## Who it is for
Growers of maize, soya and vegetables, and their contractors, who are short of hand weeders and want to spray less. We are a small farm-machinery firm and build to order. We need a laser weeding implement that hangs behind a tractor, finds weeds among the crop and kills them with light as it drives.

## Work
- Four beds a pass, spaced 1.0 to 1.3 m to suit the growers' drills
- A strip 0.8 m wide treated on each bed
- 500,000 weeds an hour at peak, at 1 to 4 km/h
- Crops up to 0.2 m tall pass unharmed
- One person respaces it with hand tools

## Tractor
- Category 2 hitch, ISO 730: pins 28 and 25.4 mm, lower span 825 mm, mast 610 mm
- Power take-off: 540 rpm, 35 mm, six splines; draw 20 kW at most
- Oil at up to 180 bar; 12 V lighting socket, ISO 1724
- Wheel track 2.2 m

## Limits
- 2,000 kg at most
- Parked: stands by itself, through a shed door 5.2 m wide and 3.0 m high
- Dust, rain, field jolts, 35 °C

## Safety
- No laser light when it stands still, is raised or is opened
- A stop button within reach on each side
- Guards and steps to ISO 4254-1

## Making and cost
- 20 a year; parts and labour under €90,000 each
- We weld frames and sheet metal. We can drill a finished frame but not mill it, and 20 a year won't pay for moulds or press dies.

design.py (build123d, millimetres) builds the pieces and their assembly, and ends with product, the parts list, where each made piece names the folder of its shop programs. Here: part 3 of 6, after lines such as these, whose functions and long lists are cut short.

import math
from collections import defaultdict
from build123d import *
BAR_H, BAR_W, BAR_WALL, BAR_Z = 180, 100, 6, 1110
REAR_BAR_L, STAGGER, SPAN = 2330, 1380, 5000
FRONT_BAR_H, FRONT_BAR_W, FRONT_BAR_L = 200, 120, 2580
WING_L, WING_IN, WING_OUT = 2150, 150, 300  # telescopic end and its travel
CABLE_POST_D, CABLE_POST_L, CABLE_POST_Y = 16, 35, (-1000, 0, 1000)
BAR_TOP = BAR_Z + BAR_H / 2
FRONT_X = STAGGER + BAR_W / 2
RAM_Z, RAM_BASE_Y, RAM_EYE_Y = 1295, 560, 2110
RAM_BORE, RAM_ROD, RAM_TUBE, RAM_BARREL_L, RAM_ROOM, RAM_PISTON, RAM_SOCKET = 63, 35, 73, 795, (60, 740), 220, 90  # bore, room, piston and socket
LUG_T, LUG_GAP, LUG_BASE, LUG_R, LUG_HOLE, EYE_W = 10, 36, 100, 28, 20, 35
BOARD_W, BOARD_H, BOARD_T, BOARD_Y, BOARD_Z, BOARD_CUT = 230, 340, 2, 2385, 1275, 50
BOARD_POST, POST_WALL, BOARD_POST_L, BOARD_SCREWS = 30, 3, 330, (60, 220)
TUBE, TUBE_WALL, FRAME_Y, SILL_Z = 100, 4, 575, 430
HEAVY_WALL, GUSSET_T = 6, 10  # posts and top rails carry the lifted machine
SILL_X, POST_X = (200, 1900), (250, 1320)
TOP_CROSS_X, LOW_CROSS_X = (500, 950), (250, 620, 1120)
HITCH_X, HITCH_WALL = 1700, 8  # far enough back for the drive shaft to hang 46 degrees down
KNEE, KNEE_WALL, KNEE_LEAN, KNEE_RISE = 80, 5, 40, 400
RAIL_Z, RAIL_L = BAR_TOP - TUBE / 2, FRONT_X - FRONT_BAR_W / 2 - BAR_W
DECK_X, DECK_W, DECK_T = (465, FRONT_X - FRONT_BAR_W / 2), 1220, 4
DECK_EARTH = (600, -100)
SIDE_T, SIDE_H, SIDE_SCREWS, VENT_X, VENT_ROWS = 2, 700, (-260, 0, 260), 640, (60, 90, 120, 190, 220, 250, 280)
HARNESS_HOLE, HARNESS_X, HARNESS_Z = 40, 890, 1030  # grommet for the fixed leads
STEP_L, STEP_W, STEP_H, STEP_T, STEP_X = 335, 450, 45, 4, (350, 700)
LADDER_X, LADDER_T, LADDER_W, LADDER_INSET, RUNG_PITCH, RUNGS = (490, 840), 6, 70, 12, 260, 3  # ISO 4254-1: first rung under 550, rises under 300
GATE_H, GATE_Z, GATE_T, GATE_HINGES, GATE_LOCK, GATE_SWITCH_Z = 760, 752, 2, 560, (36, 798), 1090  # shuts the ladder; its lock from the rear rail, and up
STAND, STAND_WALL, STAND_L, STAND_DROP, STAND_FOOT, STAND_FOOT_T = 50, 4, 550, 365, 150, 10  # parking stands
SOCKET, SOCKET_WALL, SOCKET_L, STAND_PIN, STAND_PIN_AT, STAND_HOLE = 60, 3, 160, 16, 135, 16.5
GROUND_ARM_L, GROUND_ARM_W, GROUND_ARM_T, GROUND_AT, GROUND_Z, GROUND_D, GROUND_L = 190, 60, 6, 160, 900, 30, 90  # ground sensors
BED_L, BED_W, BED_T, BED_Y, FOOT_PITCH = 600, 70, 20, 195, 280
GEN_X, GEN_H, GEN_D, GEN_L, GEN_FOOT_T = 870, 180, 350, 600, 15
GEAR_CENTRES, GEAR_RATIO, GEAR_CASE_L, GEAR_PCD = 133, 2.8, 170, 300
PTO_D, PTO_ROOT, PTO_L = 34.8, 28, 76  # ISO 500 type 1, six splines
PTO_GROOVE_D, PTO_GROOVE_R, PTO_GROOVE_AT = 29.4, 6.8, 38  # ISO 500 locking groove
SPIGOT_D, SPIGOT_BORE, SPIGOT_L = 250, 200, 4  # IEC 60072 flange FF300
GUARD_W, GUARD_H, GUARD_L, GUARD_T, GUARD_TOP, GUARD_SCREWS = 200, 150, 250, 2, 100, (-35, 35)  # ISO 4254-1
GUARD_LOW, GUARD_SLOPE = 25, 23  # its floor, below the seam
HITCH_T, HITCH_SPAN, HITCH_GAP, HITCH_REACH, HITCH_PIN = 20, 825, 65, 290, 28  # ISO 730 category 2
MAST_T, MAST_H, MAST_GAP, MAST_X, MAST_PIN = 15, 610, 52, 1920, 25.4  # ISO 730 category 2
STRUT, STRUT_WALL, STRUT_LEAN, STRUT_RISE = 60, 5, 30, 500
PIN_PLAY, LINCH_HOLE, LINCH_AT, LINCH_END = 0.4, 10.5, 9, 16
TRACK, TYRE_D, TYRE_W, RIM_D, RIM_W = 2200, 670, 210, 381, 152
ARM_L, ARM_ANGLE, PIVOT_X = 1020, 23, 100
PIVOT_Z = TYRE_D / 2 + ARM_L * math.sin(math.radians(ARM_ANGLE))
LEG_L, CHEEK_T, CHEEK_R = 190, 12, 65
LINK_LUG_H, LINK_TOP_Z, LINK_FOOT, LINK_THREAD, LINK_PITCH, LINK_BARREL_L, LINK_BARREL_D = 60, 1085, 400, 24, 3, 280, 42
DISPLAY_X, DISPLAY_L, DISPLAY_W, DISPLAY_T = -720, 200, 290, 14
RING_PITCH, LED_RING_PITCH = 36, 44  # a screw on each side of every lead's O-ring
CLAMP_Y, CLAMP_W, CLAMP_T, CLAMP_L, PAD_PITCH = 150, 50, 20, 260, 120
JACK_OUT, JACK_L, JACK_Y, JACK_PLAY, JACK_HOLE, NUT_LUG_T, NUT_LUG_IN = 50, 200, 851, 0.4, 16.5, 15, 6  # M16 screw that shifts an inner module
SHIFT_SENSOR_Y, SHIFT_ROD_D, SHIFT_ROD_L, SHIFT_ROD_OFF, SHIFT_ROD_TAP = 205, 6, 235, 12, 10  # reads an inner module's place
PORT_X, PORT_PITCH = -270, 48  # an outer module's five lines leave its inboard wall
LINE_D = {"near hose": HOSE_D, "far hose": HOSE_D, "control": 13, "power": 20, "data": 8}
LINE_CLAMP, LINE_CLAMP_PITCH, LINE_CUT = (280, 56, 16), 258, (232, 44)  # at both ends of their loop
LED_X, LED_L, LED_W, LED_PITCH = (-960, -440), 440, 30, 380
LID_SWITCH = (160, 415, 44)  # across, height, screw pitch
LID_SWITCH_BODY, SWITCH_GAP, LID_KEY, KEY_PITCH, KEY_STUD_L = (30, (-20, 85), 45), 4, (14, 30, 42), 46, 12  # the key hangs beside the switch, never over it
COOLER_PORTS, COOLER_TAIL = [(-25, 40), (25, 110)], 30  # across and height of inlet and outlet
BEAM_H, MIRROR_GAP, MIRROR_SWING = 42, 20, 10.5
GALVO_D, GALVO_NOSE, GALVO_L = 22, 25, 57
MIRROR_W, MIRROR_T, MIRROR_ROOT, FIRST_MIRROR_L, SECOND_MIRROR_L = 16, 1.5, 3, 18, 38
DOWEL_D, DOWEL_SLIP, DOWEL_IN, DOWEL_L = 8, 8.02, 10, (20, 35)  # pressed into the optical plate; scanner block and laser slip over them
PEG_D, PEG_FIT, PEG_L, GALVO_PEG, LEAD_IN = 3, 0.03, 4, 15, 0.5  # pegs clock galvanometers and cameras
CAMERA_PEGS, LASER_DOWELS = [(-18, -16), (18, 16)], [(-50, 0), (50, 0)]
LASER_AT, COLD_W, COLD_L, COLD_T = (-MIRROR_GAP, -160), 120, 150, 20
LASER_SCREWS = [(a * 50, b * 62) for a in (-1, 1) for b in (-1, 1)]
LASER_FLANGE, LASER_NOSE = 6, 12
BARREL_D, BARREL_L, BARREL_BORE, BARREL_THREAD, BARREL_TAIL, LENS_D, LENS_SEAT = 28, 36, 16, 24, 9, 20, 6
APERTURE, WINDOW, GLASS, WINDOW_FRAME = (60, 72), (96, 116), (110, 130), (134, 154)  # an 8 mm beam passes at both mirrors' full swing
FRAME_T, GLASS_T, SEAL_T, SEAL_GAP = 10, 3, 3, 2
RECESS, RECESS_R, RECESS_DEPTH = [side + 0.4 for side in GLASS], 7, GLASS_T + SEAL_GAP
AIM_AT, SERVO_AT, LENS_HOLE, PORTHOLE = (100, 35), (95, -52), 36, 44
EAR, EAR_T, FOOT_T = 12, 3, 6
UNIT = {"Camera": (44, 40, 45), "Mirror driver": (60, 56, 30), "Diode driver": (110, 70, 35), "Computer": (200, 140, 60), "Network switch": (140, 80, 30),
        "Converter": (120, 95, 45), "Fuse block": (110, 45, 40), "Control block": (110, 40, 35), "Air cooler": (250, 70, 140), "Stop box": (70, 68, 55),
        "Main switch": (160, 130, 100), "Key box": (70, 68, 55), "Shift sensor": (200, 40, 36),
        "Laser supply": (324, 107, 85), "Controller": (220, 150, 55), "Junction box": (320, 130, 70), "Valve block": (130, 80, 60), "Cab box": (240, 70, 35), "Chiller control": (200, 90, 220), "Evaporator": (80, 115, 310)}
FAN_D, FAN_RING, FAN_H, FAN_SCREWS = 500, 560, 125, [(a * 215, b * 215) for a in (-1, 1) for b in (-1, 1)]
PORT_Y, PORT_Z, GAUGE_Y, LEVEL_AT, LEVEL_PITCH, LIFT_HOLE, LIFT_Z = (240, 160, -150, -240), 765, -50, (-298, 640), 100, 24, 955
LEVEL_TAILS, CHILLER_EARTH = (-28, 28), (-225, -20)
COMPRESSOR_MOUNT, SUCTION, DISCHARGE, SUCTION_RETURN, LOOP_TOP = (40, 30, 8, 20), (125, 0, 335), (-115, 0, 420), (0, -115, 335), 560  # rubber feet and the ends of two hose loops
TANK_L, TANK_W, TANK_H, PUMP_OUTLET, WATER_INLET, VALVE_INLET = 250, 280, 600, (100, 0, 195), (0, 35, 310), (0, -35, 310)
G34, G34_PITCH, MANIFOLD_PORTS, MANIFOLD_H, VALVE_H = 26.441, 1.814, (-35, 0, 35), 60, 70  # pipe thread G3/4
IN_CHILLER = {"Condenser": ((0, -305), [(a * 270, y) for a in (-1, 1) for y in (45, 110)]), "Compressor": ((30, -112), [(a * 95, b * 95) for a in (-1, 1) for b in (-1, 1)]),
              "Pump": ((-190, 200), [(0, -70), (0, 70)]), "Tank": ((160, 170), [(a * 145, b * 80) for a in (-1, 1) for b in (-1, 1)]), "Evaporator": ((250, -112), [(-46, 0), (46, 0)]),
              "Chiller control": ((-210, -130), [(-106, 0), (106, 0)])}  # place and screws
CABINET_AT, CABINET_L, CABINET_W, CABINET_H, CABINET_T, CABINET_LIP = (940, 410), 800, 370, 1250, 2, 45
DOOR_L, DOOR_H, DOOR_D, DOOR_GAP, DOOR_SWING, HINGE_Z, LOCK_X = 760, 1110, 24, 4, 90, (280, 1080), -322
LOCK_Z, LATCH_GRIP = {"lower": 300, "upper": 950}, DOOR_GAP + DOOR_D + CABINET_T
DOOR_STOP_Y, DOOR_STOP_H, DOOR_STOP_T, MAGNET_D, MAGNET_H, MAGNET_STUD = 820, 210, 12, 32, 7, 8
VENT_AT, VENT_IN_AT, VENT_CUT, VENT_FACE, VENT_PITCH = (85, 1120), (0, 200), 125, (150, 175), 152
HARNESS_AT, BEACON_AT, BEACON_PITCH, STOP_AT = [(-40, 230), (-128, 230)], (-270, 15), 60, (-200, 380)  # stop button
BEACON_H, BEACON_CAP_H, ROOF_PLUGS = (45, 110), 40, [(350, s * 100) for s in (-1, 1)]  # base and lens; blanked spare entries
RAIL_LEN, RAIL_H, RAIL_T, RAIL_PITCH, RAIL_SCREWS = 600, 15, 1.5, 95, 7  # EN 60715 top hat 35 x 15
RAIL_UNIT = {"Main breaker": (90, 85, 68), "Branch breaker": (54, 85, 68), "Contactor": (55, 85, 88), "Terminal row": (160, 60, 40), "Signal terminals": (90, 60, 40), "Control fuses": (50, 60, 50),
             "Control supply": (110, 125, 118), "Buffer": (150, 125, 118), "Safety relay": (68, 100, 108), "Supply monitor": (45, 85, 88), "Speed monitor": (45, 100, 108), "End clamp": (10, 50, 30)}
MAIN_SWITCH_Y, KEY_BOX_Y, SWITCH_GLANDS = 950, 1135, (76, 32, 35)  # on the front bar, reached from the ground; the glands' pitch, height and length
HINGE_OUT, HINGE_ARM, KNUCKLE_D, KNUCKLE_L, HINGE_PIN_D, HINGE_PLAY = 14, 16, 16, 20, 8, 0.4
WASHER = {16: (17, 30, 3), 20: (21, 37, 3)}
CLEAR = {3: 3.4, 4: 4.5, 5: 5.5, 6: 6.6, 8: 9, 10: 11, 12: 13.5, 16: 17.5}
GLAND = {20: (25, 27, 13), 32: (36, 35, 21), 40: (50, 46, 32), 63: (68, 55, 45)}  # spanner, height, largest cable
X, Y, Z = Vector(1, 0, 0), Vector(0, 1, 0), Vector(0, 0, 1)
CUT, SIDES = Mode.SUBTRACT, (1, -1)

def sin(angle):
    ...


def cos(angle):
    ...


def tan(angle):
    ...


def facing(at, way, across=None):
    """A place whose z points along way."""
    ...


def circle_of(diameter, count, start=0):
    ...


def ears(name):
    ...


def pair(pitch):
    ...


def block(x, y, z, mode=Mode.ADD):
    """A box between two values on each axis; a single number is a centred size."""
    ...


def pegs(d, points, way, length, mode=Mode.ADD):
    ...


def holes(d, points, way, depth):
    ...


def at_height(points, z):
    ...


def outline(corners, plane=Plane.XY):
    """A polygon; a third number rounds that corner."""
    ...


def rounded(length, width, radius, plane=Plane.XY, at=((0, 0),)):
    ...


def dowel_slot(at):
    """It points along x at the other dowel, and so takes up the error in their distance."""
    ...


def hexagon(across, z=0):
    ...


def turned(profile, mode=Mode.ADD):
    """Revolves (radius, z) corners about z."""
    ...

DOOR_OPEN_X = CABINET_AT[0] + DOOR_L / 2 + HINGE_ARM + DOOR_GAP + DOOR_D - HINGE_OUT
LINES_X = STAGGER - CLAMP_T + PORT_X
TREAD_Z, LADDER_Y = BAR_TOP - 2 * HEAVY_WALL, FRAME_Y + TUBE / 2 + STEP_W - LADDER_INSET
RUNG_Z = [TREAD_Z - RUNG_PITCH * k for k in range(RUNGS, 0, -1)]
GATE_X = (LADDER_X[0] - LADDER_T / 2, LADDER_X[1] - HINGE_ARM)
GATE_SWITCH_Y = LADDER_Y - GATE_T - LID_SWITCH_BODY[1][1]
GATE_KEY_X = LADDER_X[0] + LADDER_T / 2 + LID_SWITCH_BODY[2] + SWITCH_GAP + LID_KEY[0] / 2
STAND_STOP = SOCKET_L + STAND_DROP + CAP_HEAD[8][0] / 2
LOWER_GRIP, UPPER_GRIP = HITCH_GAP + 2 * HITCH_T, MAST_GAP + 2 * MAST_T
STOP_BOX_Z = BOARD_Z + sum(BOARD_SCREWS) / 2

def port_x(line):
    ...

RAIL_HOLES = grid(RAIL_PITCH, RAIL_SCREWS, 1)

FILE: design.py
def ram_eye(z):
    pegs(50, [(0, -EYE_W / 2, z)], Y, EYE_W)


def make_ram_barrel():
    """Along z from its pin; the feed pipe lies toward +x."""
    r, bore, (low, high) = RAM_TUBE / 2, RAM_BORE / 2, RAM_ROOM
    with BuildPart() as part:
        ram_eye(0)
        pegs(30, [(0, 0, 15)], Z, 25)
        turned([(0, 36), (r - 4, 36), (r, 40), (r, RAM_BARREL_L - 3), (r - 3, RAM_BARREL_L), (RAM_ROD / 2 + 0.05, RAM_BARREL_L), (RAM_ROD / 2 + 0.05, high), (bore, high), (bore, low), (0, low)])
        pegs(26, [(r - 3, 0, z) for z in (55, 110, high - 15)], X, 38)
        pegs(18, [(3 - r, 0, RAM_SOCKET)], -X, 18)  # the position transducer's socket
        holes(LUG_HOLE + 0.1, [(0, -EYE_W / 2, 0)], Y, EYE_W)
    return part.part


def make_ram_pipe():
    with BuildPart() as part:
        pegs(18, [(RAM_TUBE / 2 + 44, 0, 95)], Z, RAM_ROOM[1] - 98)
        for z in (95, RAM_ROOM[1] - 30):
            block((RAM_TUBE / 2 + 35, RAM_TUBE / 2 + 58), 28, (z, z + 30))
    return part.part


def make_ram_rod():
    reach, piston = RAM_EYE_Y - RAM_BASE_Y, RAM_ROOM[0] + 5 + WING_IN
    with BuildPart() as part:
        pegs(RAM_BORE - 0.1, [(0, 0, piston)], Z, RAM_PISTON)
        pegs(RAM_ROD, [(0, 0, piston)], Z, reach - piston - 35)
        pegs(30, [(0, 0, reach - 40)], Z, 25)
        ram_eye(reach)
        holes(LUG_HOLE + 0.1, [(0, -EYE_W / 2, reach)], Y, EYE_W)
    return part.part


def make_alternator_stator():
    """The shaft lies along x."""
    half = GEN_L / 2
    with BuildPart() as part:
        pegs(GEN_D, [(-half, 0, 0)], X, GEN_L)
        chamfer(part.edges().group_by(Axis.X)[0], 25)
        for s in SIDES:
            block(FOOT_PITCH + 70, (s * 90, s * (BED_Y + 30)), (-GEN_H, GEN_FOOT_T - GEN_H))
            block(FOOT_PITCH + 70, (s * 90, s * 125), (-GEN_H, -110))
            holes(CLEAR[12], [(e * FOOT_PITCH / 2, s * BED_Y, -GEN_H) for e in SIDES], Z, GEN_FOOT_T)
        block((-250, 0), 240, (120, 290))
        pegs(SPIGOT_D, [(half, 0, 0)], X, SPIGOT_L)
        holes(SPIGOT_BORE, [(half, 0, 0)], X, SPIGOT_L)
        holes(222, [(-220, 0, 0)], X, 440)
        holes(45.1, [(-260, 0, 0)], X, GEN_L - 40)
        holes(12, [(half, y, z) for y, z in GEAR_BOLTS], -X, 28)
    return part.part


GEAR_BOLTS = [*circle_of(GEAR_PCD, 2), *circle_of(GEAR_PCD, 2, 45)[1:], *circle_of(GEAR_PCD, 2, 135)[1:]]
PINION_R = GEAR_CENTRES / (1 + GEAR_RATIO)


def make_alternator_rotor():
    with BuildPart() as part:
        pegs(220, [(-200, 0, 0)], X, 400)
        pegs(45, [(-259.8, 0, 0)], X, GEN_L - 40.2)
        pegs(30, [(GEN_L / 2, 0, 0)], X, 50)
        block((GEN_L / 2, GEN_L / 2 + 45), 8, (0, 18))
    return part.part


def make_gearbox_case():
    """Own origin on the alternator's flange."""
    with BuildPart() as part:
        pegs(GEN_D, [(0, 0, 0)], X, 15)
        extrude(outline([(-70, -70, 60), (70, -70, 60), (GUARD_W / 2 + 12, GEAR_CENTRES, 100), (GUARD_W / 2 + 12, GEAR_CENTRES + 112, 75), (-GUARD_W / 2 - 12, GEAR_CENTRES + 112, 75), (-GUARD_W / 2 - 12, GEAR_CENTRES, 100)], Plane.YZ), GEAR_CASE_L - 30)
        block((GEAR_CASE_L - 30, GEAR_CASE_L), GUARD_W - 4, (GEAR_CENTRES - 45, GEAR_CENTRES + 45))
        holes(SPIGOT_D + 0.04, [(0, 0, 0)], X, SPIGOT_L + 1)
        for z, r in ((0, PINION_R), (GEAR_CENTRES, PINION_R * GEAR_RATIO)):
            holes(2 * r + 6, [(64.8, 0, z)], X, 40.4)
        holes(45.1, [(0, 0, 0)], X, 130)
        holes(45.1, [(35, 0, GEAR_CENTRES)], X, GEAR_CASE_L)
        holes(CLEAR[12], [(0, y, z) for y, z in GEAR_BOLTS], X, 15)
        for s in SIDES:
            holes(6, [(GEAR_CASE_L - 15, s * (GUARD_W / 2 - 2), GEAR_CENTRES + dz) for dz in GUARD_SCREWS], Y * -s, 14)
    return part.part


def make_gearbox_output():
    with BuildPart() as part:
        pegs(45, [(0, 0, 0)], X, 128)
        pegs(2 * PINION_R - 0.5, [(65, 0, 0)], X, 40)
        holes(30.04, [(0, 0, 0)], X, 52)
        block((0, 52), 8.04, (0, 18.3), CUT)
    return part.part


def make_gearbox_input():
    end, r = GEAR_CASE_L + 7 + PTO_L, PTO_D / 2
    with BuildPart() as part:
        pegs(45, [(37, 0, 0)], X, GEAR_CASE_L - 30)
        pegs(2 * PINION_R * GEAR_RATIO - 0.5, [(65, 0, 0)], X, 40)
        with BuildSketch(Plane.YZ.offset(end - PTO_L)):
            with PolarLocations(0, 3):
                Rectangle(PTO_D + 2, 8.6)
            Circle(PTO_D / 2, mode=Mode.INTERSECT)
            Circle(PTO_ROOT / 2)
        extrude(amount=PTO_L)
        with Locations(facing((end - PTO_GROOVE_AT, 0, 0), X)):
            Torus(PTO_GROOVE_D / 2 + PTO_GROOVE_R, PTO_GROOVE_R, mode=CUT)
        revolve(outline([(end, r - 3), (end, r + 1), (end - 7, r + 1)]), Axis.X, mode=CUT)
    return part.part


def make_galvo_stator():
    """The shaft leaves the front face, z = 0."""
    with BuildPart() as part:
        turned([(1.52, 0), (GALVO_D / 2 - 0.6, 0), (GALVO_D / 2 - 0.02, -0.6), (GALVO_D / 2 - 0.02, -GALVO_NOSE), (12.5, -GALVO_NOSE), (12.5, 10 - GALVO_L), (14, 10 - GALVO_L), (14, -GALVO_L), (0, -GALVO_L),
                (0, -48), (1.52, -48), (1.52, -42.05), (4.3, -42.05), (4.3, -5.95), (1.52, -5.95)])
        block(14, (10, 19), (1 - GALVO_L, 8 - GALVO_L))
        peg = (GALVO_PEG * cos(45), -GALVO_PEG * sin(45), -GALVO_NOSE)
        pegs(8, [peg], -Z, 4)
        pegs(PEG_D - PEG_FIT, [peg], Z, PEG_L)
    return part.part


def galvo_rotor(length):
    """Magnet, shaft, holder and mirror."""
    w = MIRROR_W / 2
    with BuildPart() as part:
        turned([(0, -47), (1.5, -47), (1.5, -42), (4, -42), (4, -6), (1.5, -6), (1.5, 0.5), (3.5, 0.5), (3.5, 6), (0, 6)])
        blade = [(-4, 0), (4, 0), (w, 4), (w, length - 3), (w - 3, length), (3 - w, length), (-w, length - 3), (-w, 4)]
        extrude(outline([(x, MIRROR_ROOT + z) for x, z in blade], Plane.XZ), MIRROR_T / 2, both=True)
    return part.part


def make_laser():
    """The beam leaves along +y; it is ordered with a datum hole and a slot in its flange."""
    axis = BEAM_H - COLD_T
    with BuildPart() as part:
        block(COLD_W, COLD_L, (0, LASER_FLANGE))
        block(80, COLD_L, (0, 2 * axis))
        pegs(34, [(0, COLD_L / 2, axis)], Y, LASER_NOSE)
        holes(BARREL_THREAD, [(0, COLD_L / 2 + LASER_NOSE, axis)], -Y, BARREL_TAIL + 2)
        block(30, (-65, -50), (2 * axis, 2 * axis + 12))
        holes(CLEAR[5], at_height(LASER_SCREWS, 0), Z, LASER_FLANGE)
        holes(DOWEL_SLIP, at_height(LASER_DOWELS[:1], 0), Z, LASER_FLANGE)
        extrude(dowel_slot(LASER_DOWELS[1]), LASER_FLANGE, mode=CUT)
    return part.part


def make_lens():
    with BuildPart() as part:
        pegs(LENS_D, [(0, 0, 0)], Z, 3)
    return part.part


def make_window_glass():
    with BuildPart() as part:
        extrude(rounded(*GLASS, RECESS_R), GLASS_T)
    return part.part


def make_camera_window():
    with BuildPart() as part:
        pegs(PORTHOLE + 16, [(0, 0, 0)], -Z, GLASS_T)
    return part.part


def case_on_ears(name, screw=4):
    (length, width, height), t = UNIT[name], EAR_T if screw == 4 else FOOT_T
    block(length, width, (0, height))
    block(length + 2 * EAR, min(width, 30), (0, t))
    holes(CLEAR[screw], at_height(ears(name), 0), Z, t)


def unit(name, fins=0, screw=4):
    """A cased unit with keyed sockets and cooling fins on top."""
    length, width, height = UNIT[name]
    with BuildPart() as part:
        case_on_ears(name, screw)
        for x, y, _ in socket_places(name):
            block((x - 7, x + 7), (y - 5, y + 5), (height, height + 8))
        for k in range(fins):
            y = width * (0.45 - 0.65 * k / (fins - 1))
            block(length - 10, (y - 1, y + 1), (height, height + 10))
    return part.part


def socket_places(name):
    (length, width, height), count = UNIT[name], SOCKETS.get(name, 0)
    return [(length * ((k + 0.5) / count - 0.5), 8 - width / 2, height + 8) for k in range(count)]


SOCKETS = {"Diode driver": 5, "Computer": 12, "Network switch": 9, "Converter": 5, "Fuse block": 5, "Control block": 6, "Air cooler": 1, "Laser supply": 2, "Controller": 11, "Junction box": 15,
           "Chiller control": 5, "Mirror driver": 4}
TRUNKS, FEED_GLANDS = ([(x, 22, UNIT["Junction box"][2]) for x in row] for row in ((-110, 0, 110), (-55, 55)))
FUSE_INLET, BOSS_H = (35, 8, UNIT["Fuse block"][2]), 15
COILS, COIL_H = [(a * 32, b * 20, UNIT["Valve block"][2]) for a in SIDES for b in SIDES], 55


def make_junction_box():
    with BuildPart() as part:
        add(unit("Junction box"))
        pegs(56, TRUNKS, Z, BOSS_H)
        pegs(36, FEED_GLANDS, Z, BOSS_H)
    return part.part


def make_fuse_block():
    """The feed's two ring lugs go onto the bus studs under the cap."""
    with BuildPart() as part:
        add(unit("Fuse block"))
        pegs(26, [FUSE_INLET], Z, BOSS_H)
    return part.part


def make_air_cooler():
    """Two fans draw the module's air through a coolant coil and blow it along the tray."""
    length, width, height = UNIT["Air cooler"]
    with BuildPart() as part:
        add(unit("Air cooler"))
        holes(112, [(x, -width / 2, height / 2) for x, _ in pair(length / 2)], Y, 25)
        pegs(40, [(x, -width / 2, height / 2) for x, _ in pair(length / 2)], Y, 25)
        pegs(18, [(x, width / 2, z) for x, z in COOLER_PORTS], Y, COOLER_TAIL)
    return part.part


def make_stop_box():
    """The button stands on its +y side."""
    with BuildPart() as part:
        case_on_ears("Stop box")
    return part.part


def make_stop_head():
    with BuildPart() as part:
        turned([(0, 0), (14.75, 0), (14.75, 11), (9, 11), (9, 20), (20, 20), (20, 34, 4), (0, 39)])
    return part.part


def make_key_box():
    with BuildPart() as part:
        case_on_ears("Key box")
    return part.part


SHIFT_ROD_Z = CLAMP_T + SHIFT_ROD_D / 2 + 0.5


def make_shift_sensor():
    """Its rod leaves along +x."""
    length = UNIT["Shift sensor"][0]
    with BuildPart() as part:
        case_on_ears("Shift sensor")
        holes(SHIFT_ROD_D + 0.1, [(length / 2, SHIFT_ROD_OFF, SHIFT_ROD_Z)], -X, length - 5)
    return part.part


def make_shift_rod():
    """Own origin under its eye, on the strap."""
    with BuildPart() as part:
        extrude(rounded(20, 12, 4), EAR_T)
        pegs(SHIFT_ROD_D, [(-5, 0, SHIFT_ROD_Z - CLAMP_T)], -X, SHIFT_ROD_L - 5)
        holes(CLEAR[4], [(0, 0, 0)], Z, EAR_T)
    return part.part


def make_line_clamp():
    """Two halves, laid round the lines; a rubber insert grips each."""
    length, width, height = LINE_CLAMP
    with BuildPart() as part:
        extrude(rounded(length, width, 6), height)
        for line, d in LINE_D.items():
            holes(d, [(port_x(line) - PORT_X, 0, 0)], Z, height)
        holes(CLEAR[6], at_height(pair(LINE_CLAMP_PITCH), 0), Z, height)
    return part.part


def make_camera():
    """Its C-mount lens looks down through the plate."""
    with BuildPart() as part:
        case_on_ears("Camera")
        turned([(0, 0), (15, 0), (15, -14), (16, -14), (16, -38), (13, -38), (12, -35), (0, -35)])
        pegs(12, [(0, 0, UNIT["Camera"][2])], Z, 8)
        pegs(PEG_D - PEG_FIT, at_height(CAMERA_PEGS, 0), -Z, PEG_L)
    return part.part


def make_mirror_driver():
    length, width, height = UNIT["Mirror driver"]
    with BuildPart() as part:
        block(length, width, (0, 14))
        block(length + 2 * EAR, 30, (0, EAR_T))
        holes(CLEAR[4], at_height(ears("Mirror driver"), 0), Z, EAR_T)
        pegs(10, [(x, 12, 14) for x in (-21, -7, 7, 21)], Z, 12)
        for x, y, z in socket_places("Mirror driver"):
            block((x - 7, x + 7), (y - 5, y + 5), (14, z))
    return part.part


def make_valve_block():
    """A reducing valve, two valves with two solenoids each and load checks, and the couplers for the tractor's hoses."""
    length, width, height = UNIT["Valve block"]
    with BuildPart() as part:
        case_on_ears("Valve block")
        pegs(36, COILS, Z, COIL_H)
        pegs(28, [(s * 45, -width / 2, height / 2) for s in SIDES], -Y, 50)
    return part.part


def make_cab_box():
    """Its sockets take the lead of the terminal and stop button in the cab, and the lead from the tractor's lighting socket."""
    with BuildPart() as part:
        case_on_ears("Cab box")
        pegs(30, [(x, -UNIT["Cab box"][1] / 2, 18) for x, _ in pair(100)], -Y, 22)
    return part.part


def lead_spigot():
    """The lead leaves through a spigot inside an O-ring's groove."""
    pegs(12, [(0, 0, 0)], -Z, 8)
    turned([(7.9, 0), (10.5, 0), (10.5, 1.6), (7.9, 1.6)], CUT)


def lamp(length, width, height, screws, depth):
    """Screwed on from behind."""
    with BuildPart() as part:
        extrude(rounded(length, width, 4), height)
        chamfer(part.edges().group_by(Axis.Z)[-1], 1.5)
        lead_spigot()
        holes(4, at_height(screws, 0), Z, depth)
    return part.part


def make_led_bar():
    """Screwed on from below, through its two ends and on each side of its lead."""
    with BuildPart() as part:
        extrude(rounded(LED_L, LED_W, 4), FRAME_T)
        extrude(rounded(LED_PITCH - 30, LED_W, 4), 20)
        lead_spigot()
        holes(CLEAR[5], at_height(pair(LED_PITCH) + pair(LED_RING_PITCH), 0), Z, FRAME_T)
        holes(11, at_height(pair(LED_RING_PITCH), FRAME_T), Z, 10)
    return part.part


def make_door_magnet():
    with BuildPart() as part:
        pegs(MAGNET_D, [(0, 0, 0)], Z, MAGNET_H)
        pegs(5, [(0, 0, 0)], -Z, MAGNET_STUD)
    return part.part


def make_o_ring():
    with BuildPart() as part:
        with Locations((0, 0, 0.8)):
            Torus(9, 1)
    return part.part


def make_grommet():
    r = HARNESS_HOLE / 2
    with BuildPart() as part:
        turned([(r - 2.5, -2), (r + 1.5, -2), (r + 1.5, 0), (r, 0), (r, SIDE_T), (r + 4, SIDE_T), (r + 4, SIDE_T + 2), (r - 2.5, SIDE_T + 2)])
    return part.part


def make_display_glass():
    with BuildPart() as part:
        extrude(rounded(DISPLAY_L - 60, DISPLAY_W - 50, 4), 1)
    return part.part


def make_lid_switch():
    """Own origin on the bulkhead, y up; both channels close only while the coded key lies before its face."""
    (width, span, height), pitch = LID_SWITCH_BODY, LID_SWITCH[2]
    with BuildPart() as part:
        block(pitch + 12, 20, (0, EAR_T))
        block(width, span, (0, height))
        holes(CLEAR[4], at_height(pair(pitch), 0), Z, EAR_T)
    return part.part


def make_lid_key():
    """On two studs with lock nuts. If it came off, it would fall past the switch, and both channels would open."""
    with BuildPart() as part:
        extrude(rounded(*LID_KEY[:2], 3), -LID_KEY[2])
        extrude(rounded(LID_KEY[0], KEY_PITCH + EAR, 3), -EAR_T)
        holes(CLEAR[4], [(0, y, 0) for y, _ in pair(KEY_PITCH)], -Z, EAR_T)
    return part.part


def make_beacon_base():
    with BuildPart() as part:
        turned([(0, 0), (50, 0), (50, 12), (44, BEACON_H[0]), (0, BEACON_H[0])])
        lead_spigot()
        holes(4, at_height(pair(BEACON_PITCH), 0), Z, 9)
    return part.part


def make_beacon_lens():
    with BuildPart() as part:
        turned([(40, 0), (43, 0), (42, BEACON_H[1]), (39, BEACON_H[1])])
    return part.part


def make_beacon_cap():
    with BuildPart() as part:
        turned([(39, 0), (43, 0), (42, BEACON_CAP_H, 25), (0, BEACON_CAP_H), (0, BEACON_CAP_H - 3), (39, BEACON_CAP_H - 3, 22)])
    return part.part


def make_roof_plug():
    with BuildPart() as part:
        turned([(0, -10), (10, -10), (10, 0), (20, 0), (20, 16, 10), (0, 18)])
    return part.part


def make_blanking_plug():
    with BuildPart() as part:
        turned([(0, -10), (10, -10), (10, 0), (15, 0), (15, 4), (0, 4)])
        extrude(hexagon(24, 4), 8)
    return part.part


def make_filter_fan():
    width, height = VENT_FACE
    with BuildPart() as part:
        extrude(rounded(width, height, 6), 12)
        block(VENT_CUT - 3, VENT_CUT - 3, (-55, 0))
        extrude(rounded(width - 30, 8, 2, Plane.XY.offset(12), [(0, 15 * k) for k in range(-4, 5)]), -9, mode=CUT)
        holes(116, [(0, 0, -55)], Z, 58)
        holes(4, [(0, s * VENT_PITCH / 2, 0) for s in SIDES], Z, 9)
    return part.part


def make_din_rail():
    lip, wall = RAIL_H - RAIL_T, 13.5 - RAIL_T
    half = [(13.5, 0), (13.5, lip), (17.5, lip), (17.5, RAIL_H), (wall, RAIL_H), (wall, RAIL_T)]
    with BuildPart() as part:
        extrude(outline(half + [(-y, z) for y, z in half[::-1]], Plane.YZ), RAIL_LEN / 2, both=True)
        holes(CLEAR[4], at_height(RAIL_HOLES, 0), Z, RAIL_T)
    return part.part


def rail_unit(name):
    """Own origin on the rail's face; its sprung foot grips the rail's lips."""
    width, height, depth = RAIL_UNIT[name]
    with BuildPart() as part:
        block(width, height, (-5, 0.6 * depth))
        block(width, 45, (-5, depth))
        block(width, 35.04, (-RAIL_T - 0.02, 0), CUT)
        block(width, 34, (-5, 0), CUT)
    return part.part


def make_stop_button():
    with BuildPart() as part:
        turned([(0, -47), (10, -47), (10, -13), (11, -13), (11, 0), (14.75, 0), (14.75, 11), (9, 11), (9, 20), (20, 20), (20, 34, 4), (0, 39)])
    return part.part


def make_key_switch():
    """The lock on the key box, with its key."""
    with BuildPart() as part:
        turned([(0, 0), (14.75, 0), (14.75, 11), (10, 13), (10, 22), (0, 22)])
        block(2, 22, (22, 45))
    return part.part


def switch_glands(out=0):
    pitch, height, _ = SWITCH_GLANDS
    return [(-UNIT["Main switch"][0] / 2 - out, y, height) for y, _ in pair(pitch)]


def make_main_switch():
    """In a case of its own; its handle takes a padlock when off."""
    top = UNIT["Main switch"][2]
    with BuildPart() as part:
        case_on_ears("Main switch", 6)
        pegs(GLAND[40][0], switch_glands(), -X, SWITCH_GLANDS[2])
        pegs(64, [(0, 0, top)], Z, 8)
        extrude(rounded(62, 16, 6, Plane.XY.offset(top + 8)), 22)
        holes(8, [(20, -8, top + 19)], Y, 16)
    return part.part


def make_hinge_foot():
    """Two knuckles, with the leaf shut in between them; z is the pin and the door lies toward -x."""
    with BuildPart() as part:
        pegs(KNUCKLE_D, [(0, 0, -KNUCKLE_L)], Z, 4 * KNUCKLE_L)
        block(12, (-HINGE_OUT, 0), (-KNUCKLE_L, 3 * KNUCKLE_L))
        block(KNUCKLE_D, KNUCKLE_D + 2 * HINGE_PLAY, (0, 2 * KNUCKLE_L), CUT)
        holes(HINGE_PIN_D, [(0, 0, -KNUCKLE_L)], Z, 4 * KNUCKLE_L)
    return part.part


def make_hinge_leaf():
    height = 2 * KNUCKLE_L - HINGE_PLAY
    with BuildPart() as part:
        pegs(KNUCKLE_D, [(0, 0, 0)], Z, height)
        block((-HINGE_ARM, 0), 8, (0, height))
        holes(HINGE_PIN_D + 0.1, [(0, 0, 0)], Z, height)
    return part.part


def make_latch_body():
    """Quarter-turn latch; the pocket in its flange stops the handle both ways."""
    with BuildPart() as part:
        turned([(6.05, -LATCH_GRIP), (11, -LATCH_GRIP), (11, 0), (14, 0), (14, 4), (6.05, 4)])
        extrude(outline([(0, -1.5), (12.5, -1.5), (12.5, 4), (9.3, 9.3), (4, 12.5), (-1.5, 12.5), (-1.5, 0)], Plane.XY.offset(1)), 3, mode=CUT)
    return part.part


CAM_SEAT, CAM_T = LATCH_GRIP + 0.1, 3.9


def make_latch_handle():
    with BuildPart() as part:
        pegs(12, [(0, 0, -CAM_SEAT)], Z, CAM_SEAT + 20)
        pegs(26, [(0, 0, 4.1)], Z, 26)
        extrude(rounded(18, 100, 8, Plane.XY.offset(30), [(0, 36)]), 10)
        block((0, 11), 3, (1.1, 5))
        block(2, 9, (22, 40), CUT)  # keyway of the lock
        block(8, 8, (-CAM_SEAT - CAM_T, -CAM_SEAT))
        holes(5, [(0, 0, -CAM_SEAT - CAM_T)], Z, 12)
    return part.part


def make_latch_cam():
    with BuildPart() as part:
        extrude(rounded(50, 18, 8, at=[(-15, 0)]), -CAM_T)
        for s in SIDES:  # ramps that draw the door in
            extrude(outline([(s * 2, 0), (s * 9, 0), (s * 9, -2.8)], Plane.YZ.offset(-12)), -30, mode=CUT)
        block(8.05, 8.05, 10, CUT)
    return part.part


def on_floor(name, screw=6):
    holes(CLEAR[screw], at_height(IN_CHILLER[name][1], 0), Z, FOOT_T)


def elbow(d, end, way):
    """A stub that comes along way and turns up to its end."""
    corner = Vector(end) - Z * 45
    with BuildLine() as path:
        FilletPolyline(corner - way * 75, corner, end, radius=1.2 * d)
    with BuildSketch(Plane(corner - way * 75, z_dir=way)) as section:
        Circle(d / 2)
    sweep(section.sketch, path=path.wire())


def make_condenser():
    """Finned coil, as its envelope with the tube bends; its end plates run back into braced feet."""
    with BuildPart() as part:
        block(600, 60, (0, 710))
        for s in SIDES:
            block((s * 250, s * 300), (0, 122), (0, FOOT_T))
            extrude(outline([(0, 0), (122, 0), (122, 30), (30, 600), (0, 600)], Plane.YZ.offset(s * 299)), 1, both=True)
            pegs(22, [(s * 308, 0, 40)], Z, 630)
        on_floor("Condenser")
    return part.part


def make_compressor():
    with BuildPart() as part:
        extrude(rounded(225, 225, 18), FOOT_T)
        turned([(0, 0), (78, 0), (84, 20), (84, 335), (87, 335), (87, 420, 45), (0, 420)])
        block(70, (60, 110), (190, 270))
        elbow(22, SUCTION, X)
        elbow(14, DISCHARGE, -X)
        on_floor("Compressor", 8)
    return part.part


def make_pump():
    with BuildPart() as part:
        block(110, 165, (0, FOOT_T))
        block(90, 70, (0, 40))
        pegs(120, [(-120, 0, 85)], X, 190)
        pegs(150, [(70, 0, 85)], X, 60)
        pegs(32, [(130, 0, 85)], X, 25)
        pegs(38, [PUMP_OUTLET], -Z, 45)
        holes(G34, [PUMP_OUTLET], -Z, 16)
        block((-80, 10), 70, (135, 175))
        on_floor("Pump")
    return part.part


def make_tank():
    """Its outside alone."""
    with BuildPart() as part:
        extrude(rounded(TANK_L, TANK_W, 30), TANK_H)
        block(TANK_L + 64, 200, (0, FOOT_T))
        pegs(70, [(60, 0, TANK_H)], Z, 30)
        on_floor("Tank")
    return part.part


def make_evaporator():
    with BuildPart() as part:
        case_on_ears("Evaporator", 6)
        elbow(22, SUCTION_RETURN, -Y)
        holes(G34, [WATER_INLET], -Z, 16)
        holes(16, [VALVE_INLET], -Z, 16)
    return part.part


def make_manifold():
    """Joins the two loops; the middle port is for the gauge's line or the flow switches' lead."""
    with BuildPart() as part:
        block(110, 30, (0, 30))
        pegs(G34, [(0, 0, 0)], -Z, 12)
        pegs(18, [(x, 0, 0) for x in MANIFOLD_PORTS], Z, MANIFOLD_H)
    return part.part


def make_expansion_valve():
    with BuildPart() as part:
        block(26, 26, (0, 50))
        pegs(16, [(0, 0, 0)], -Z, 12)
        pegs(14, [(0, 0, 0)], Z, VALVE_H)
        pegs(44, [(13, 0, 28)], X, 14)
    return part.part


def make_fan_ring():
    """Wall ring, motor, struts and finger guard."""
    with BuildPart() as part:
        turned([(FAN_D / 2, 0), (FAN_RING / 2 + 35, 0), (FAN_RING / 2 + 35, 3), (FAN_D / 2 + 12, 3), (FAN_D / 2 + 12, FAN_H - 20), (FAN_RING / 2, FAN_H - 8), (FAN_RING / 2, FAN_H), (FAN_D / 2, FAN_H - 15)])
        with PolarLocations(0, 2, angular_range=180):
            with Locations((0, 0, FAN_H - 25)):
                Box(FAN_D + 10, 16, 10)
        for r in range(75, FAN_D // 2 - 5, 11):
            turned([(r - 2, FAN_H - 24), (r + 2, FAN_H - 24), (r + 2, FAN_H - 20), (r - 2, FAN_H - 20)])
        pegs(130, [(0, 0, 70)], Z, 50)
        holes(20.1, [(0, 0, 70)], Z, 12)
        holes(40, [(0, 0, 82)], Z, 20.2)
        pegs(16, at_height(FAN_SCREWS, 0), Z, 14)
        holes(6, at_height(FAN_SCREWS, 0), Z, 14)
    return part.part


def make_fan_rotor():
    with BuildPart() as part:
        turned([(0, 10), (68, 10), (68, 69.8), (10, 69.8), (10, 82.1), (19, 82.1), (19, 102), (0, 102)])
        with Locations(*[Rot(0, 0, 72 * k) * Pos(150, 0, 42) * Rot(25, 0, 0) for k in range(5)]):
            Box(180, 110, 3)
    return part.part


def make_level_gauge():
    with BuildPart() as part:
        extrude(rounded(22, LEVEL_PITCH + 30, 10), 18)
        holes(6, [(0, s * LEVEL_PITCH / 2, 0) for s in SIDES], Z, 13)
        pegs(8, [(0, y, 0) for y in LEVEL_TAILS], -Z, 14)  # tails for the two tubes to the tank
    return part.part


# Where each copy stands, what holds it, and the order of assembly

places, bodies = defaultdict(list), {"frame": []}
joins, joints, stops, loops, couples, drives, tools, cables = ([] for _ in range(8))


def numbers(vector):
    return [round(v, 4) + 0.0 for v in Vector(vector)]


class Site:
    """A place in the machine, on one of its moving bodies."""

    def __init__(self, at=Location(), body="frame"):
        self.at, self.body = at, body

    def on(self, at=Location(), body=None):
        return Site(self.at * at, body or self.body)

    def point(self, p):
        return (self.at * Pos(*p)).position

    def way(self, v):
        return self.point(v) - self.at.position

    def put(self, name, *spots):
        first = len(places[name])
        places[name] += [self.at * spot for spot in spots or [Location()]]
        copies = [f"{name}-{k + 1}" for k in range(first, len(places[name]))]
        bodies.setdefault(self.body, []).extend(copies)
        return copies

    def step(self, copies, way, travel):
        return {"put": copies, "from": numbers(self.way(way)), "travel": travel}

    def path(self, copies, *moves):
        return {"put": copies, "path": [numbers(self.way(move)) for move in moves]}

    def fit(self, name, points, way, travel=60):
        """Screws, nuts and fittings that come in along their own axis."""
        return self.step(self.put(name, *[facing(p, way) for p in points]), way, travel)

    def joint(self, name, kind, moves, at, axis, **more):
        joints.append({"name": name, "type": kind, "on": self.body, "moves": moves, "at": numbers(self.point(at)), "axis": numbers(self.way(axis)), **more})


def join(how, these, those):
    joins.extend([a, b, how] for a in these for b in those)


def join_each(how, these, those):
    joins.extend([a, b, how] for a, b in zip(these, those))


def first(copies):
    return {"put": copies}


def group(name, steps):
    return {"group": name, "steps": steps}


def through_wall(site, name, nut, points, way, wall):
    """A fitting from outside, and its nut from inside."""
    return [site.fit(name, points, way), site.fit(nut, [Vector(p) - way * wall for p in points], -way, 45)]


def on_ears(site, units, travel=30):
    """Bought units, each with two screws through its ears."""
    copies = [c for name, at in units for c in site.put(name, at)]
    return [site.step(copies, Z, 70 + travel), site.step(site.put("Screw M4x8", *[at * Pos(x, y, EAR_T) for name, at in units for x, y in ears(name)]), Z, travel)]


def sealed(site, name, way, *spots):
    """Lamps and displays, each on its O-ring."""
    return [site.step(site.put("O-ring", *spots), way, 20), site.step(site.put(name, *spots), way, 20)]


def with_inserts(site, sheet, name, points, way):
    """Clinch nuts or studs, pressed in while the sheet lies on the bench."""
    step = site.fit(name, points, way, 20)
    join("press", step["put"], sheet)
    return step


def earth_stud(site, sheet, at, way, wall, travel=20):
    """Its flush head lies at the far face; a lock nut holds the earth leads' ring lugs."""
    stud = site.put("Earth stud", facing(at, way))
    join("press", stud, sheet)
    return [site.step(stud, -way, 20), site.fit("Lock nut M6", [Vector(at) + way * wall], way, travel)]


def pinned(site, name, thread, grip, at, way):
    """A shoulder pin with its head toward way, its washer and its lock nut."""
    head, end = Vector(at) + way * grip / 2, Vector(at) - way * grip / 2
    return [site.fit(name, [head], way, grip + 40), site.fit(f"Washer M{thread}", [end], -way, 40), site.fit(f"Lock nut M{thread}", [end - way * WASHER[thread][2]], -way, 40)]


def hang(site, name, hinges, feet, way):
    """A door or gate slides in between its knuckles, and the pins are driven home."""
    pins = site.step(site.put("Hinge pin", *[at * Pos(0, 0, -KNUCKLE_L) for at in hinges]), way, 4 * KNUCKLE_L + 10)
    join_each("press", pins["put"], feet)
    return [site.path([f"@{name}"], (7.5, 0, 0), (0, 100, 0)), pins]

def fit_latch(door, name, at, catch):
    latch = door.on(facing(at, Y, X))
    turning = latch.on(body=name)
    body, handle, cam = latch.put("Latch body"), turning.put("Latch handle"), turning.put("Latch cam", Pos(0, 0, -CAM_SEAT))
    latch.joint(name, "hinge", name, (0, 0, 0), Z, range=[0, 90], holds_by=cam + [catch])
    return [latch.step(body + handle, Z, 50), latch.fit("Nut M22", [(0, 0, -CABINET_T)], -Z, 40), latch.step(cam, -Z, 20), turning.fit("Screw M5x10", [(0, 0, -CAM_SEAT - CAM_T)], -Z, 20)]


def fit_key(site, name, sheet, t):
    """A safety switch's key under a sheet whose inner face is the site's z = 0."""
    studs = [(0, y) for y, _ in pair(KEY_PITCH)]
    pressed = site.put("Stud M4", *[facing(p, -Z) for p in at_height(studs, t)])
    join("press", pressed, sheet)
    return [site.step(pressed, Z, 20), site.step(site.put(name), -Z, 20), site.fit("Lock nut M4", at_height(studs, -EAR_T), -Z, 50)]


FRAME = Site()
HAND = {1: "left", -1: "right"}
UPRIGHT = -Y, X  # a plate that stands along the machine
GATE_HINGE_PLACES = [Pos(LADDER_X[1], LADDER_Y + HINGE_OUT, GATE_Z - KNUCKLE_L + z) for z, _ in pair(GATE_HINGES)]


def stand_site(s):
    """Under the middle of the socket; y points outward."""
    return FRAME.on(Pos(HITCH_X, s * (FRAME_Y + (TUBE + SOCKET) / 2), STAND_DROP + STAND_FOOT_T) * Rot(0, 0, 90 - 90 * s))


def weld_frame():
    f, end = FRAME, REAR_BAR_L / 2
    sills = f.put("Sill", *[Pos(SILL_X[0], s * FRAME_Y, SILL_Z) for s in SIDES])
    low = f.put("Cross tube", *[Pos(x, 0, SILL_Z) for x in LOW_CROSS_X])
    draw = f.put("Hitch tube", Pos(HITCH_X, 0, SILL_Z))
    high = f.put("Cross tube", *[Pos(x, 0, RAIL_Z) for x in TOP_CROSS_X])
    hitch = [f.put("Hitch plate", facing((HITCH_X, s * y + HITCH_T / 2, SILL_Z), *UPRIGHT)) for y in ((HITCH_SPAN - HITCH_T) / 2, (HITCH_SPAN + HITCH_T) / 2 + HITCH_GAP) for s in SIDES]
    posts = [f.put("Post", *[Pos(x, s * FRAME_Y, (SILL_Z + RAIL_Z) / 2) * Rot(0, 0, 90 - 90 * s) for x in POST_X]) for s in SIDES]
    rails = f.put("Top rail", *[Pos(BAR_W, s * FRAME_Y, RAIL_Z) for s in SIDES])
    rear, front = f.put("Rear bar", Pos(BAR_W / 2, 0, BAR_Z)), f.put("Front bar", Pos(FRONT_X, 0, BAR_Z))
    beds = f.put("Bed bar", *[Pos(GEN_X, s * BED_Y, SILL_Z + TUBE / 2) for s in SIDES])
    mast = f.put("Mast plate", *[facing((FRONT_X + FRONT_BAR_W / 2, s * (MAST_GAP + MAST_T) / 2 + MAST_T / 2, BAR_Z), *UPRIGHT) for s in SIDES])
    foot = MAST_GAP / 2 + MAST_T + STRUT_RISE * tan(STRUT_LEAN)
    struts = f.put("Mast strut", *[Pos(HITCH_X, s * foot, SILL_Z + TUBE / 2) * Rot(0, 0, 90 - 90 * s) * Rot(STRUT_LEAN, 0, 0) for s in SIDES])
    deck = f.put("Deck", Pos(0, 0, BAR_TOP))
    treads = f.put("Service step", *[Pos(x, FRAME_Y + TUBE / 2 + STEP_W / 2, TREAD_Z) * Rot(180, 0, 0) for x in STEP_X])
    ladder = [f.put(name, facing((x - LADDER_T / 2, LADDER_Y, TREAD_Z - STEP_T), X, Y))[0] for name, x in zip(("Latch rail", "Ladder rail"), LADDER_X)]
    hinges, gate_stop = f.put("Gate hinge foot", *GATE_HINGE_PLACES), f.put("Gate stop", Pos(LADDER_X[1], LADDER_Y + HINGE_OUT, GATE_Z))
    rungs = f.put("Rung", *[facing((sum(LADDER_X) / 2, LADDER_Y - LADDER_W / 2, z), X, -Y) for z in RUNG_Z])
    cable_posts = f.put("Cable post", *[Pos(BAR_W / 2, y, BAR_TOP) for y in CABLE_POST_Y])
    legs = f.put("Leg", *[Pos(BAR_W / 2, s * TRACK / 2, BAR_Z - BAR_H / 2) for s in SIDES])
    door_stop = f.put("Door stop", facing((FRONT_X, DOOR_STOP_Y + DOOR_STOP_T / 2, BAR_Z + FRONT_BAR_H / 2), *UPRIGHT))
    join("weld", front, deck + door_stop + [side[1] for side in posts])
    join("weld", sills, low + draw), join("weld", rails, high + rear + front + deck), join("weld", draw, sum(hitch, []) + struts), join("weld", beds, low[1:3])
    join("weld", front, mast), join_each("weld", mast, struts), join("weld", deck, high), join("weld", rails[:1], treads), join("weld", rear, legs + cable_posts)
    join_each("weld", treads, ladder), join("weld", ladder, rungs), join("weld", ladder[1:], hinges + gate_stop)
    steps = [first(sills), f.step(low + draw, Z, 120), f.step(sum(hitch, []), X, 120), f.step(beds, Z, 50), f.step(sum(posts, []), Z, 50), f.step(rails, Z, 50), f.step(high, Z, 120),
             f.step(rear, -X, 50), f.step(front, X, 50), f.step(mast, X, 50), f.step(struts, X, 150), f.step(legs, -Z, 50), f.step(deck, Z, 50), f.step(treads, Y, 50),
             f.step(ladder, -Z, 60), f.step(rungs, Y, 80), f.step(hinges, Y, 20), f.step(gate_stop, X, 20), f.step(door_stop + cable_posts, Z, 30)]
    for k, s in enumerate(SIDES):
        y = s * TRACK / 2
        caps = f.put("Sill cap", *[facing((x, s * FRAME_Y, SILL_Z), X * e, Y) for x, e in zip(SILL_X, (-1, 1))])
        cap = f.put("Bar cap", facing((BAR_W / 2, s * end, BAR_Z), Y * s, X))
        leg_cap = f.put("Leg cap", facing((BAR_W / 2, y, BAR_Z - BAR_H / 2 - LEG_L), -Z, X))
        cheeks = f.put("Leg cheek", *[facing((PIVOT_X, y + e * (TUBE + CHEEK_T) / 2 + CHEEK_T / 2, PIVOT_Z), *UPRIGHT) for e in SIDES])
        lugs = f.put("Link lug", *[facing((0, y + e * (LUG_GAP + LUG_T) / 2 - LUG_T / 2, LINK_TOP_Z), Y, -Z) for e in SIDES])
        anchors = f.put("Anchor lug", *[facing((FRONT_X + e * (LUG_GAP + LUG_T) / 2 - LUG_T / 2, s * RAM_BASE_Y, BAR_Z + FRONT_BAR_H / 2), X, Y) for e in SIDES])
        gusset = f.put("Rail gusset", facing((BAR_W, s * FRAME_Y + GUSSET_T / 2, BAR_TOP - TUBE), *UPRIGHT))
        knee = f.put("Knee brace", Pos(POST_X[1] + TUBE / 2 + KNEE_RISE * tan(KNEE_LEAN), s * FRAME_Y, SILL_Z + TUBE / 2) * Rot(0, 0, -90) * Rot(KNEE_LEAN, 0, 0))
        holder, sensor_arm = stand_site(s).put("Stand socket"), f.put("Sensor arm", Pos(BAR_W / 2 + TUBE / 2, y, GROUND_Z))
        thrust = f.put("Screw lug", facing((BAR_W, s * (JACK_Y - LUG_T / 2) - LUG_T / 2, BAR_Z), Y, Z))
        join("weld", gusset, [rails[k], posts[k][0], *rear]), join("weld", knee, [sills[k], posts[k][1]]), join("weld", holder, [sills[k]]), join("weld", sensor_arm, [legs[k]]), join("weld", thrust, rear)
        join("weld", [sills[k]], caps + posts[k]), join("weld", [rails[k]], posts[k]), join("weld", rear, cap + lugs), join("weld", [legs[k]], leg_cap + cheeks), join("weld", front, anchors)
        steps += [f.step(caps[:1], -X, 30), f.step(caps[1:], X, 30), f.step(cap, Y * s, 30), f.step(leg_cap, -Z, 30), f.step(cheeks, -Z, 300), f.step(lugs, -X, 30), f.step(anchors, Z, 30), f.step(gusset, -Z, 100),
                  f.step(knee + holder, Y * s, 120), f.step(sensor_arm + thrust, X, 30)]
    return steps + [f.fit("Door magnet", [(DOOR_OPEN_X + MAGNET_H, DOOR_STOP_Y, BAR_Z + FRONT_BAR_H / 2 + DOOR_STOP_H)], -X, 20), *earth_stud(f, deck, (*DECK_EARTH, DECK_TOP), -Z, DECK_T, 250)]


GATE_SWITCH = FRAME.on(facing((LADDER_X[0] + LADDER_T / 2, GATE_SWITCH_Y, GATE_SWITCH_Z), X, -Z))


def fit_gate():
    """It opens only with the bar end run out, which leaves 630 between ladder and module, and only to the key from the key box."""
    gate, face, feet = FRAME.on(body="gate"), LADDER_Y + DOOR_D, ["Gate hinge foot-1", "Gate hinge foot-2"]
    leaf, halves = gate.put("Ladder gate", facing((sum(GATE_X) / 2, face, GATE_Z), *UPRIGHT)), gate.put("Gate hinge leaf", *GATE_HINGE_PLACES)
    join("weld", leaf, halves)
    FRAME.joint("gate", "hinge", "gate", GATE_HINGE_PLACES[0].position, -Z, range=[0, DOOR_SWING], after={"gate latch": 90, "left outer shift": WING_OUT}, holds_by="hand")
    stops.extend({"joint": "gate", "at": at, "between": pieces} for at, pieces in ((0, [*leaf, "Latch rail-1"]), (DOOR_SWING, [*leaf, "Gate stop-1"])))
    steps = [first(leaf), gate.step(halves, X, 20), *fit_key(gate.on(facing((GATE_KEY_X, face - GATE_T, GATE_SWITCH_Z), Y, X)), "Gate key", leaf, GATE_T),
             *fit_latch(gate, "gate latch", (LADDER_X[0] + GATE_LOCK[0], face, GATE_LOCK[1]), "Latch rail-1")]
    return [GATE_SWITCH.step(GATE_SWITCH.put("Gate switch"), Z, 30), GATE_SWITCH.fit("Screw M4x8", at_height(pair(LID_SWITCH[2]), EAR_T), Z, 70),
            group("gate", steps), *hang(FRAME, "gate", GATE_HINGE_PLACES, feet, -Z)]


MAIN_SWITCH, KEY_BOX = (FRAME.on(facing((FRONT_X + FRONT_BAR_W / 2, y, BAR_Z), X, Y)) for y in (MAIN_SWITCH_Y, KEY_BOX_Y))


def fit_switches():
    key = KEY_BOX.put("Key box") + KEY_BOX.put("Key switch", Pos(0, 0, UNIT["Key box"][2]))
    return [MAIN_SWITCH.step(MAIN_SWITCH.put("Main switch"), Z, 30), MAIN_SWITCH.fit("Screw M6x12", at_height(ears("Main switch"), FOOT_T), Z, 120),
            KEY_BOX.step(key, Z, 30), KEY_BOX.fit("Screw M4x8", at_height(ears("Key box"), EAR_T), Z, 70)]


def fit_stand(s):
    name, fixed, ahead = f"{HAND[s]} stand", stand_site(s), X * s
    stand, holder = fixed.on(body=name), [f"Stand socket-{SIDES.index(s) + 1}"]
    leg, foot = stand.put("Stand leg"), stand.put("Stand foot", Pos(0, 0, -STAND_FOOT_T))
    join("weld", leg, foot)
    pin = fixed.on(body=f"{name} pin").fit("Stand pin", [ahead * (SOCKET / 2) + Z * STAND_PIN_AT], ahead, 110)
    screw = stand.fit("Screw M8x12", [(0, STAND / 2, STAND_STOP)], Y, 20)
    fixed.joint(f"{name} pin", "slide", f"{name} pin", (0, 0, STAND_PIN_AT), ahead, range=[0, 110], loose=True)
    fixed.joint(name, "slide", name, (0, 0, SOCKET_L / 2), -Z, range=[0, STAND_DROP], after={f"{name} pin": 110}, holds_by=pin["put"] + leg)
    stops.extend({"joint": name, "at": at, "between": piece + holder} for at, piece in ((0, foot), (STAND_DROP, screw["put"])))
    return [group(name, [first(leg), stand.step(foot, -Z, 20)]), fixed.step(["@" + name], -Z, STAND_L + 10), screw, pin]


def ground_site(s):
    return FRAME.on(Pos(BAR_W / 2 + TUBE / 2 + GROUND_AT, s * TRACK / 2, GROUND_Z))


def fit_ground_sensor(s):
    g = ground_site(s)
    return [g.step(g.put("Ground sensor", Pos(0, 0, -GROUND_L / 3)), -Z, GROUND_L), g.fit("Nut M30", [(0, 0, GROUND_ARM_T)], Z, GROUND_L), g.fit("Nut M30", [(0, 0, 0)], -Z, 40)]


def fit_hitch_pins():
    steps, pins = [], [("Lower hitch pin", HITCH_PIN, LOWER_GRIP, (HITCH_X + HITCH_REACH, s * (HITCH_SPAN / 2 - HITCH_T), SILL_Z), s) for s in SIDES]
    for name, d, grip, head, s in [*pins, ("Upper hitch pin", MAST_PIN, UPPER_GRIP, (MAST_X, -MAST_GAP / 2 - MAST_T, SILL_Z + MAST_H), 1)]:
        pin = FRAME.put(name, facing(head, Y * -s, Z))
        clip = FRAME.on(Pos(Vector(head) + Y * s * (grip + LINCH_AT) + Z * (HITCH_PIN - d / 2)) * Rot(0, 0, 90 - 90 * s))
        peg, hoop = clip.put("Linch pin"), clip.put("Linch ring")
        join("snap", hoop, pin)
        steps += [FRAME.step(pin, Y * -s, 140), FRAME.step(peg + hoop, Z, 60)]
    return steps


GENERATOR = FRAME.on(Pos(GEN_X, 0, SILL_Z + TUBE / 2 + BED_T + GEN_H))


def fit_generator():
    g = GENERATOR
    box = g.on(Pos(GEN_L / 2, 0, 0))
    stator, rotor = g.put("Alternator stator"), g.on(body="alternator rotor").put("Alternator rotor")
    case, output = box.put("Gearbox case"), box.on(body="alternator rotor").put("Gearbox output")
    stub = box.on(body="power take-off").put("Gearbox input", Pos(0, 0, GEAR_CENTRES))
    box.joint("power take-off", "hinge", "power take-off", (80, 0, GEAR_CENTRES), X)
    g.joint("alternator", "hinge", "alternator rotor", (0, 0, 0), X)
    couples.append({"follows": "alternator", "drive": "power take-off", "ratio": -GEAR_RATIO, "between": output + stub, "unit": True})
    shield = box.on(facing((GEAR_CASE_L - 30, 0, GEAR_CENTRES + GUARD_TOP), X, -Y))
    guard, floor = shield.put("Shaft guard"), shield.put("Guard floor", facing((0, GUARD_H + GUARD_LOW, 0), (0, sin(GUARD_SLOPE), cos(GUARD_SLOPE)), -X))
    join("weld", guard, floor)
    steps = [first(stator + rotor), box.step(case + output + stub, X, 70), box.fit("Bolt M12x35", [(15, y, z) for y, z in GEAR_BOLTS], X, 50),
             group("guard", [first(guard), shield.step(floor, Y, 20)]), box.step(["@guard"], X, 130), *[box.fit("Screw M6x12", [(GEAR_CASE_L - 15, s * GUARD_W / 2, GEAR_CENTRES + z) for z in GUARD_SCREWS], Y * s, 30) for s in SIDES]]
    return [group("generator", steps), g.step(["@generator"], -X, 1600), g.fit("Bolt M12x35", [(a * FOOT_PITCH / 2, b * BED_Y, GEN_FOOT_T - GEN_H) for a in SIDES for b in SIDES], Z, 50)]


def fit_line_clamp(site, at, way, wall):
    clamp = site.on(facing(at, way, X))
    return [clamp.step(clamp.put("Line clamp"), Z, 20), clamp.fit("Screw M6x30", at_height(pair(LINE_CLAMP_PITCH), LINE_CLAMP[2]), Z, 40), clamp.fit("Lock nut M6", at_height(pair(LINE_CLAMP_PITCH), -wall), -Z, 20)]


def fit_side_plates():
    steps, middle = [], (SILL_Z + RAIL_Z) / 2
    for s in SIDES:
        face = s * (FRAME_Y + TUBE / 2 + SIDE_T)
        plate = FRAME.put("Side plate", facing((POST_X[0], max(face, face - s * SIDE_T), middle), *UPRIGHT))
        steps += [group(f"{HAND[s]} side plate", [first(plate), FRAME.fit("Grommet", [(HARNESS_X, face - s * SIDE_T, HARNESS_Z)], Y * s, 20), *fit_line_clamp(FRAME, (LINES_X, face, HARNESS_Z), Y * s, SIDE_T)]),
                  FRAME.step([f"@{HAND[s]} side plate"], Y * s, 20), FRAME.fit("Screw M6x8", [(x, face, middle + z) for x in POST_X for z in SIDE_SCREWS], Y * s, 30)]
    return steps


def ram_site(s):
    return FRAME.on(facing((FRONT_X, s * RAM_BASE_Y, RAM_Z), Y * s, Z), f"{HAND[s]} cylinder")


def stop_box_place(s):
    """Ahead of the warning board, with the button facing outward, 400 outside the beams."""
    return facing((FRONT_X + BOARD_POST / 2, s * BOARD_Y, STOP_BOX_Z), X, Z * -s)
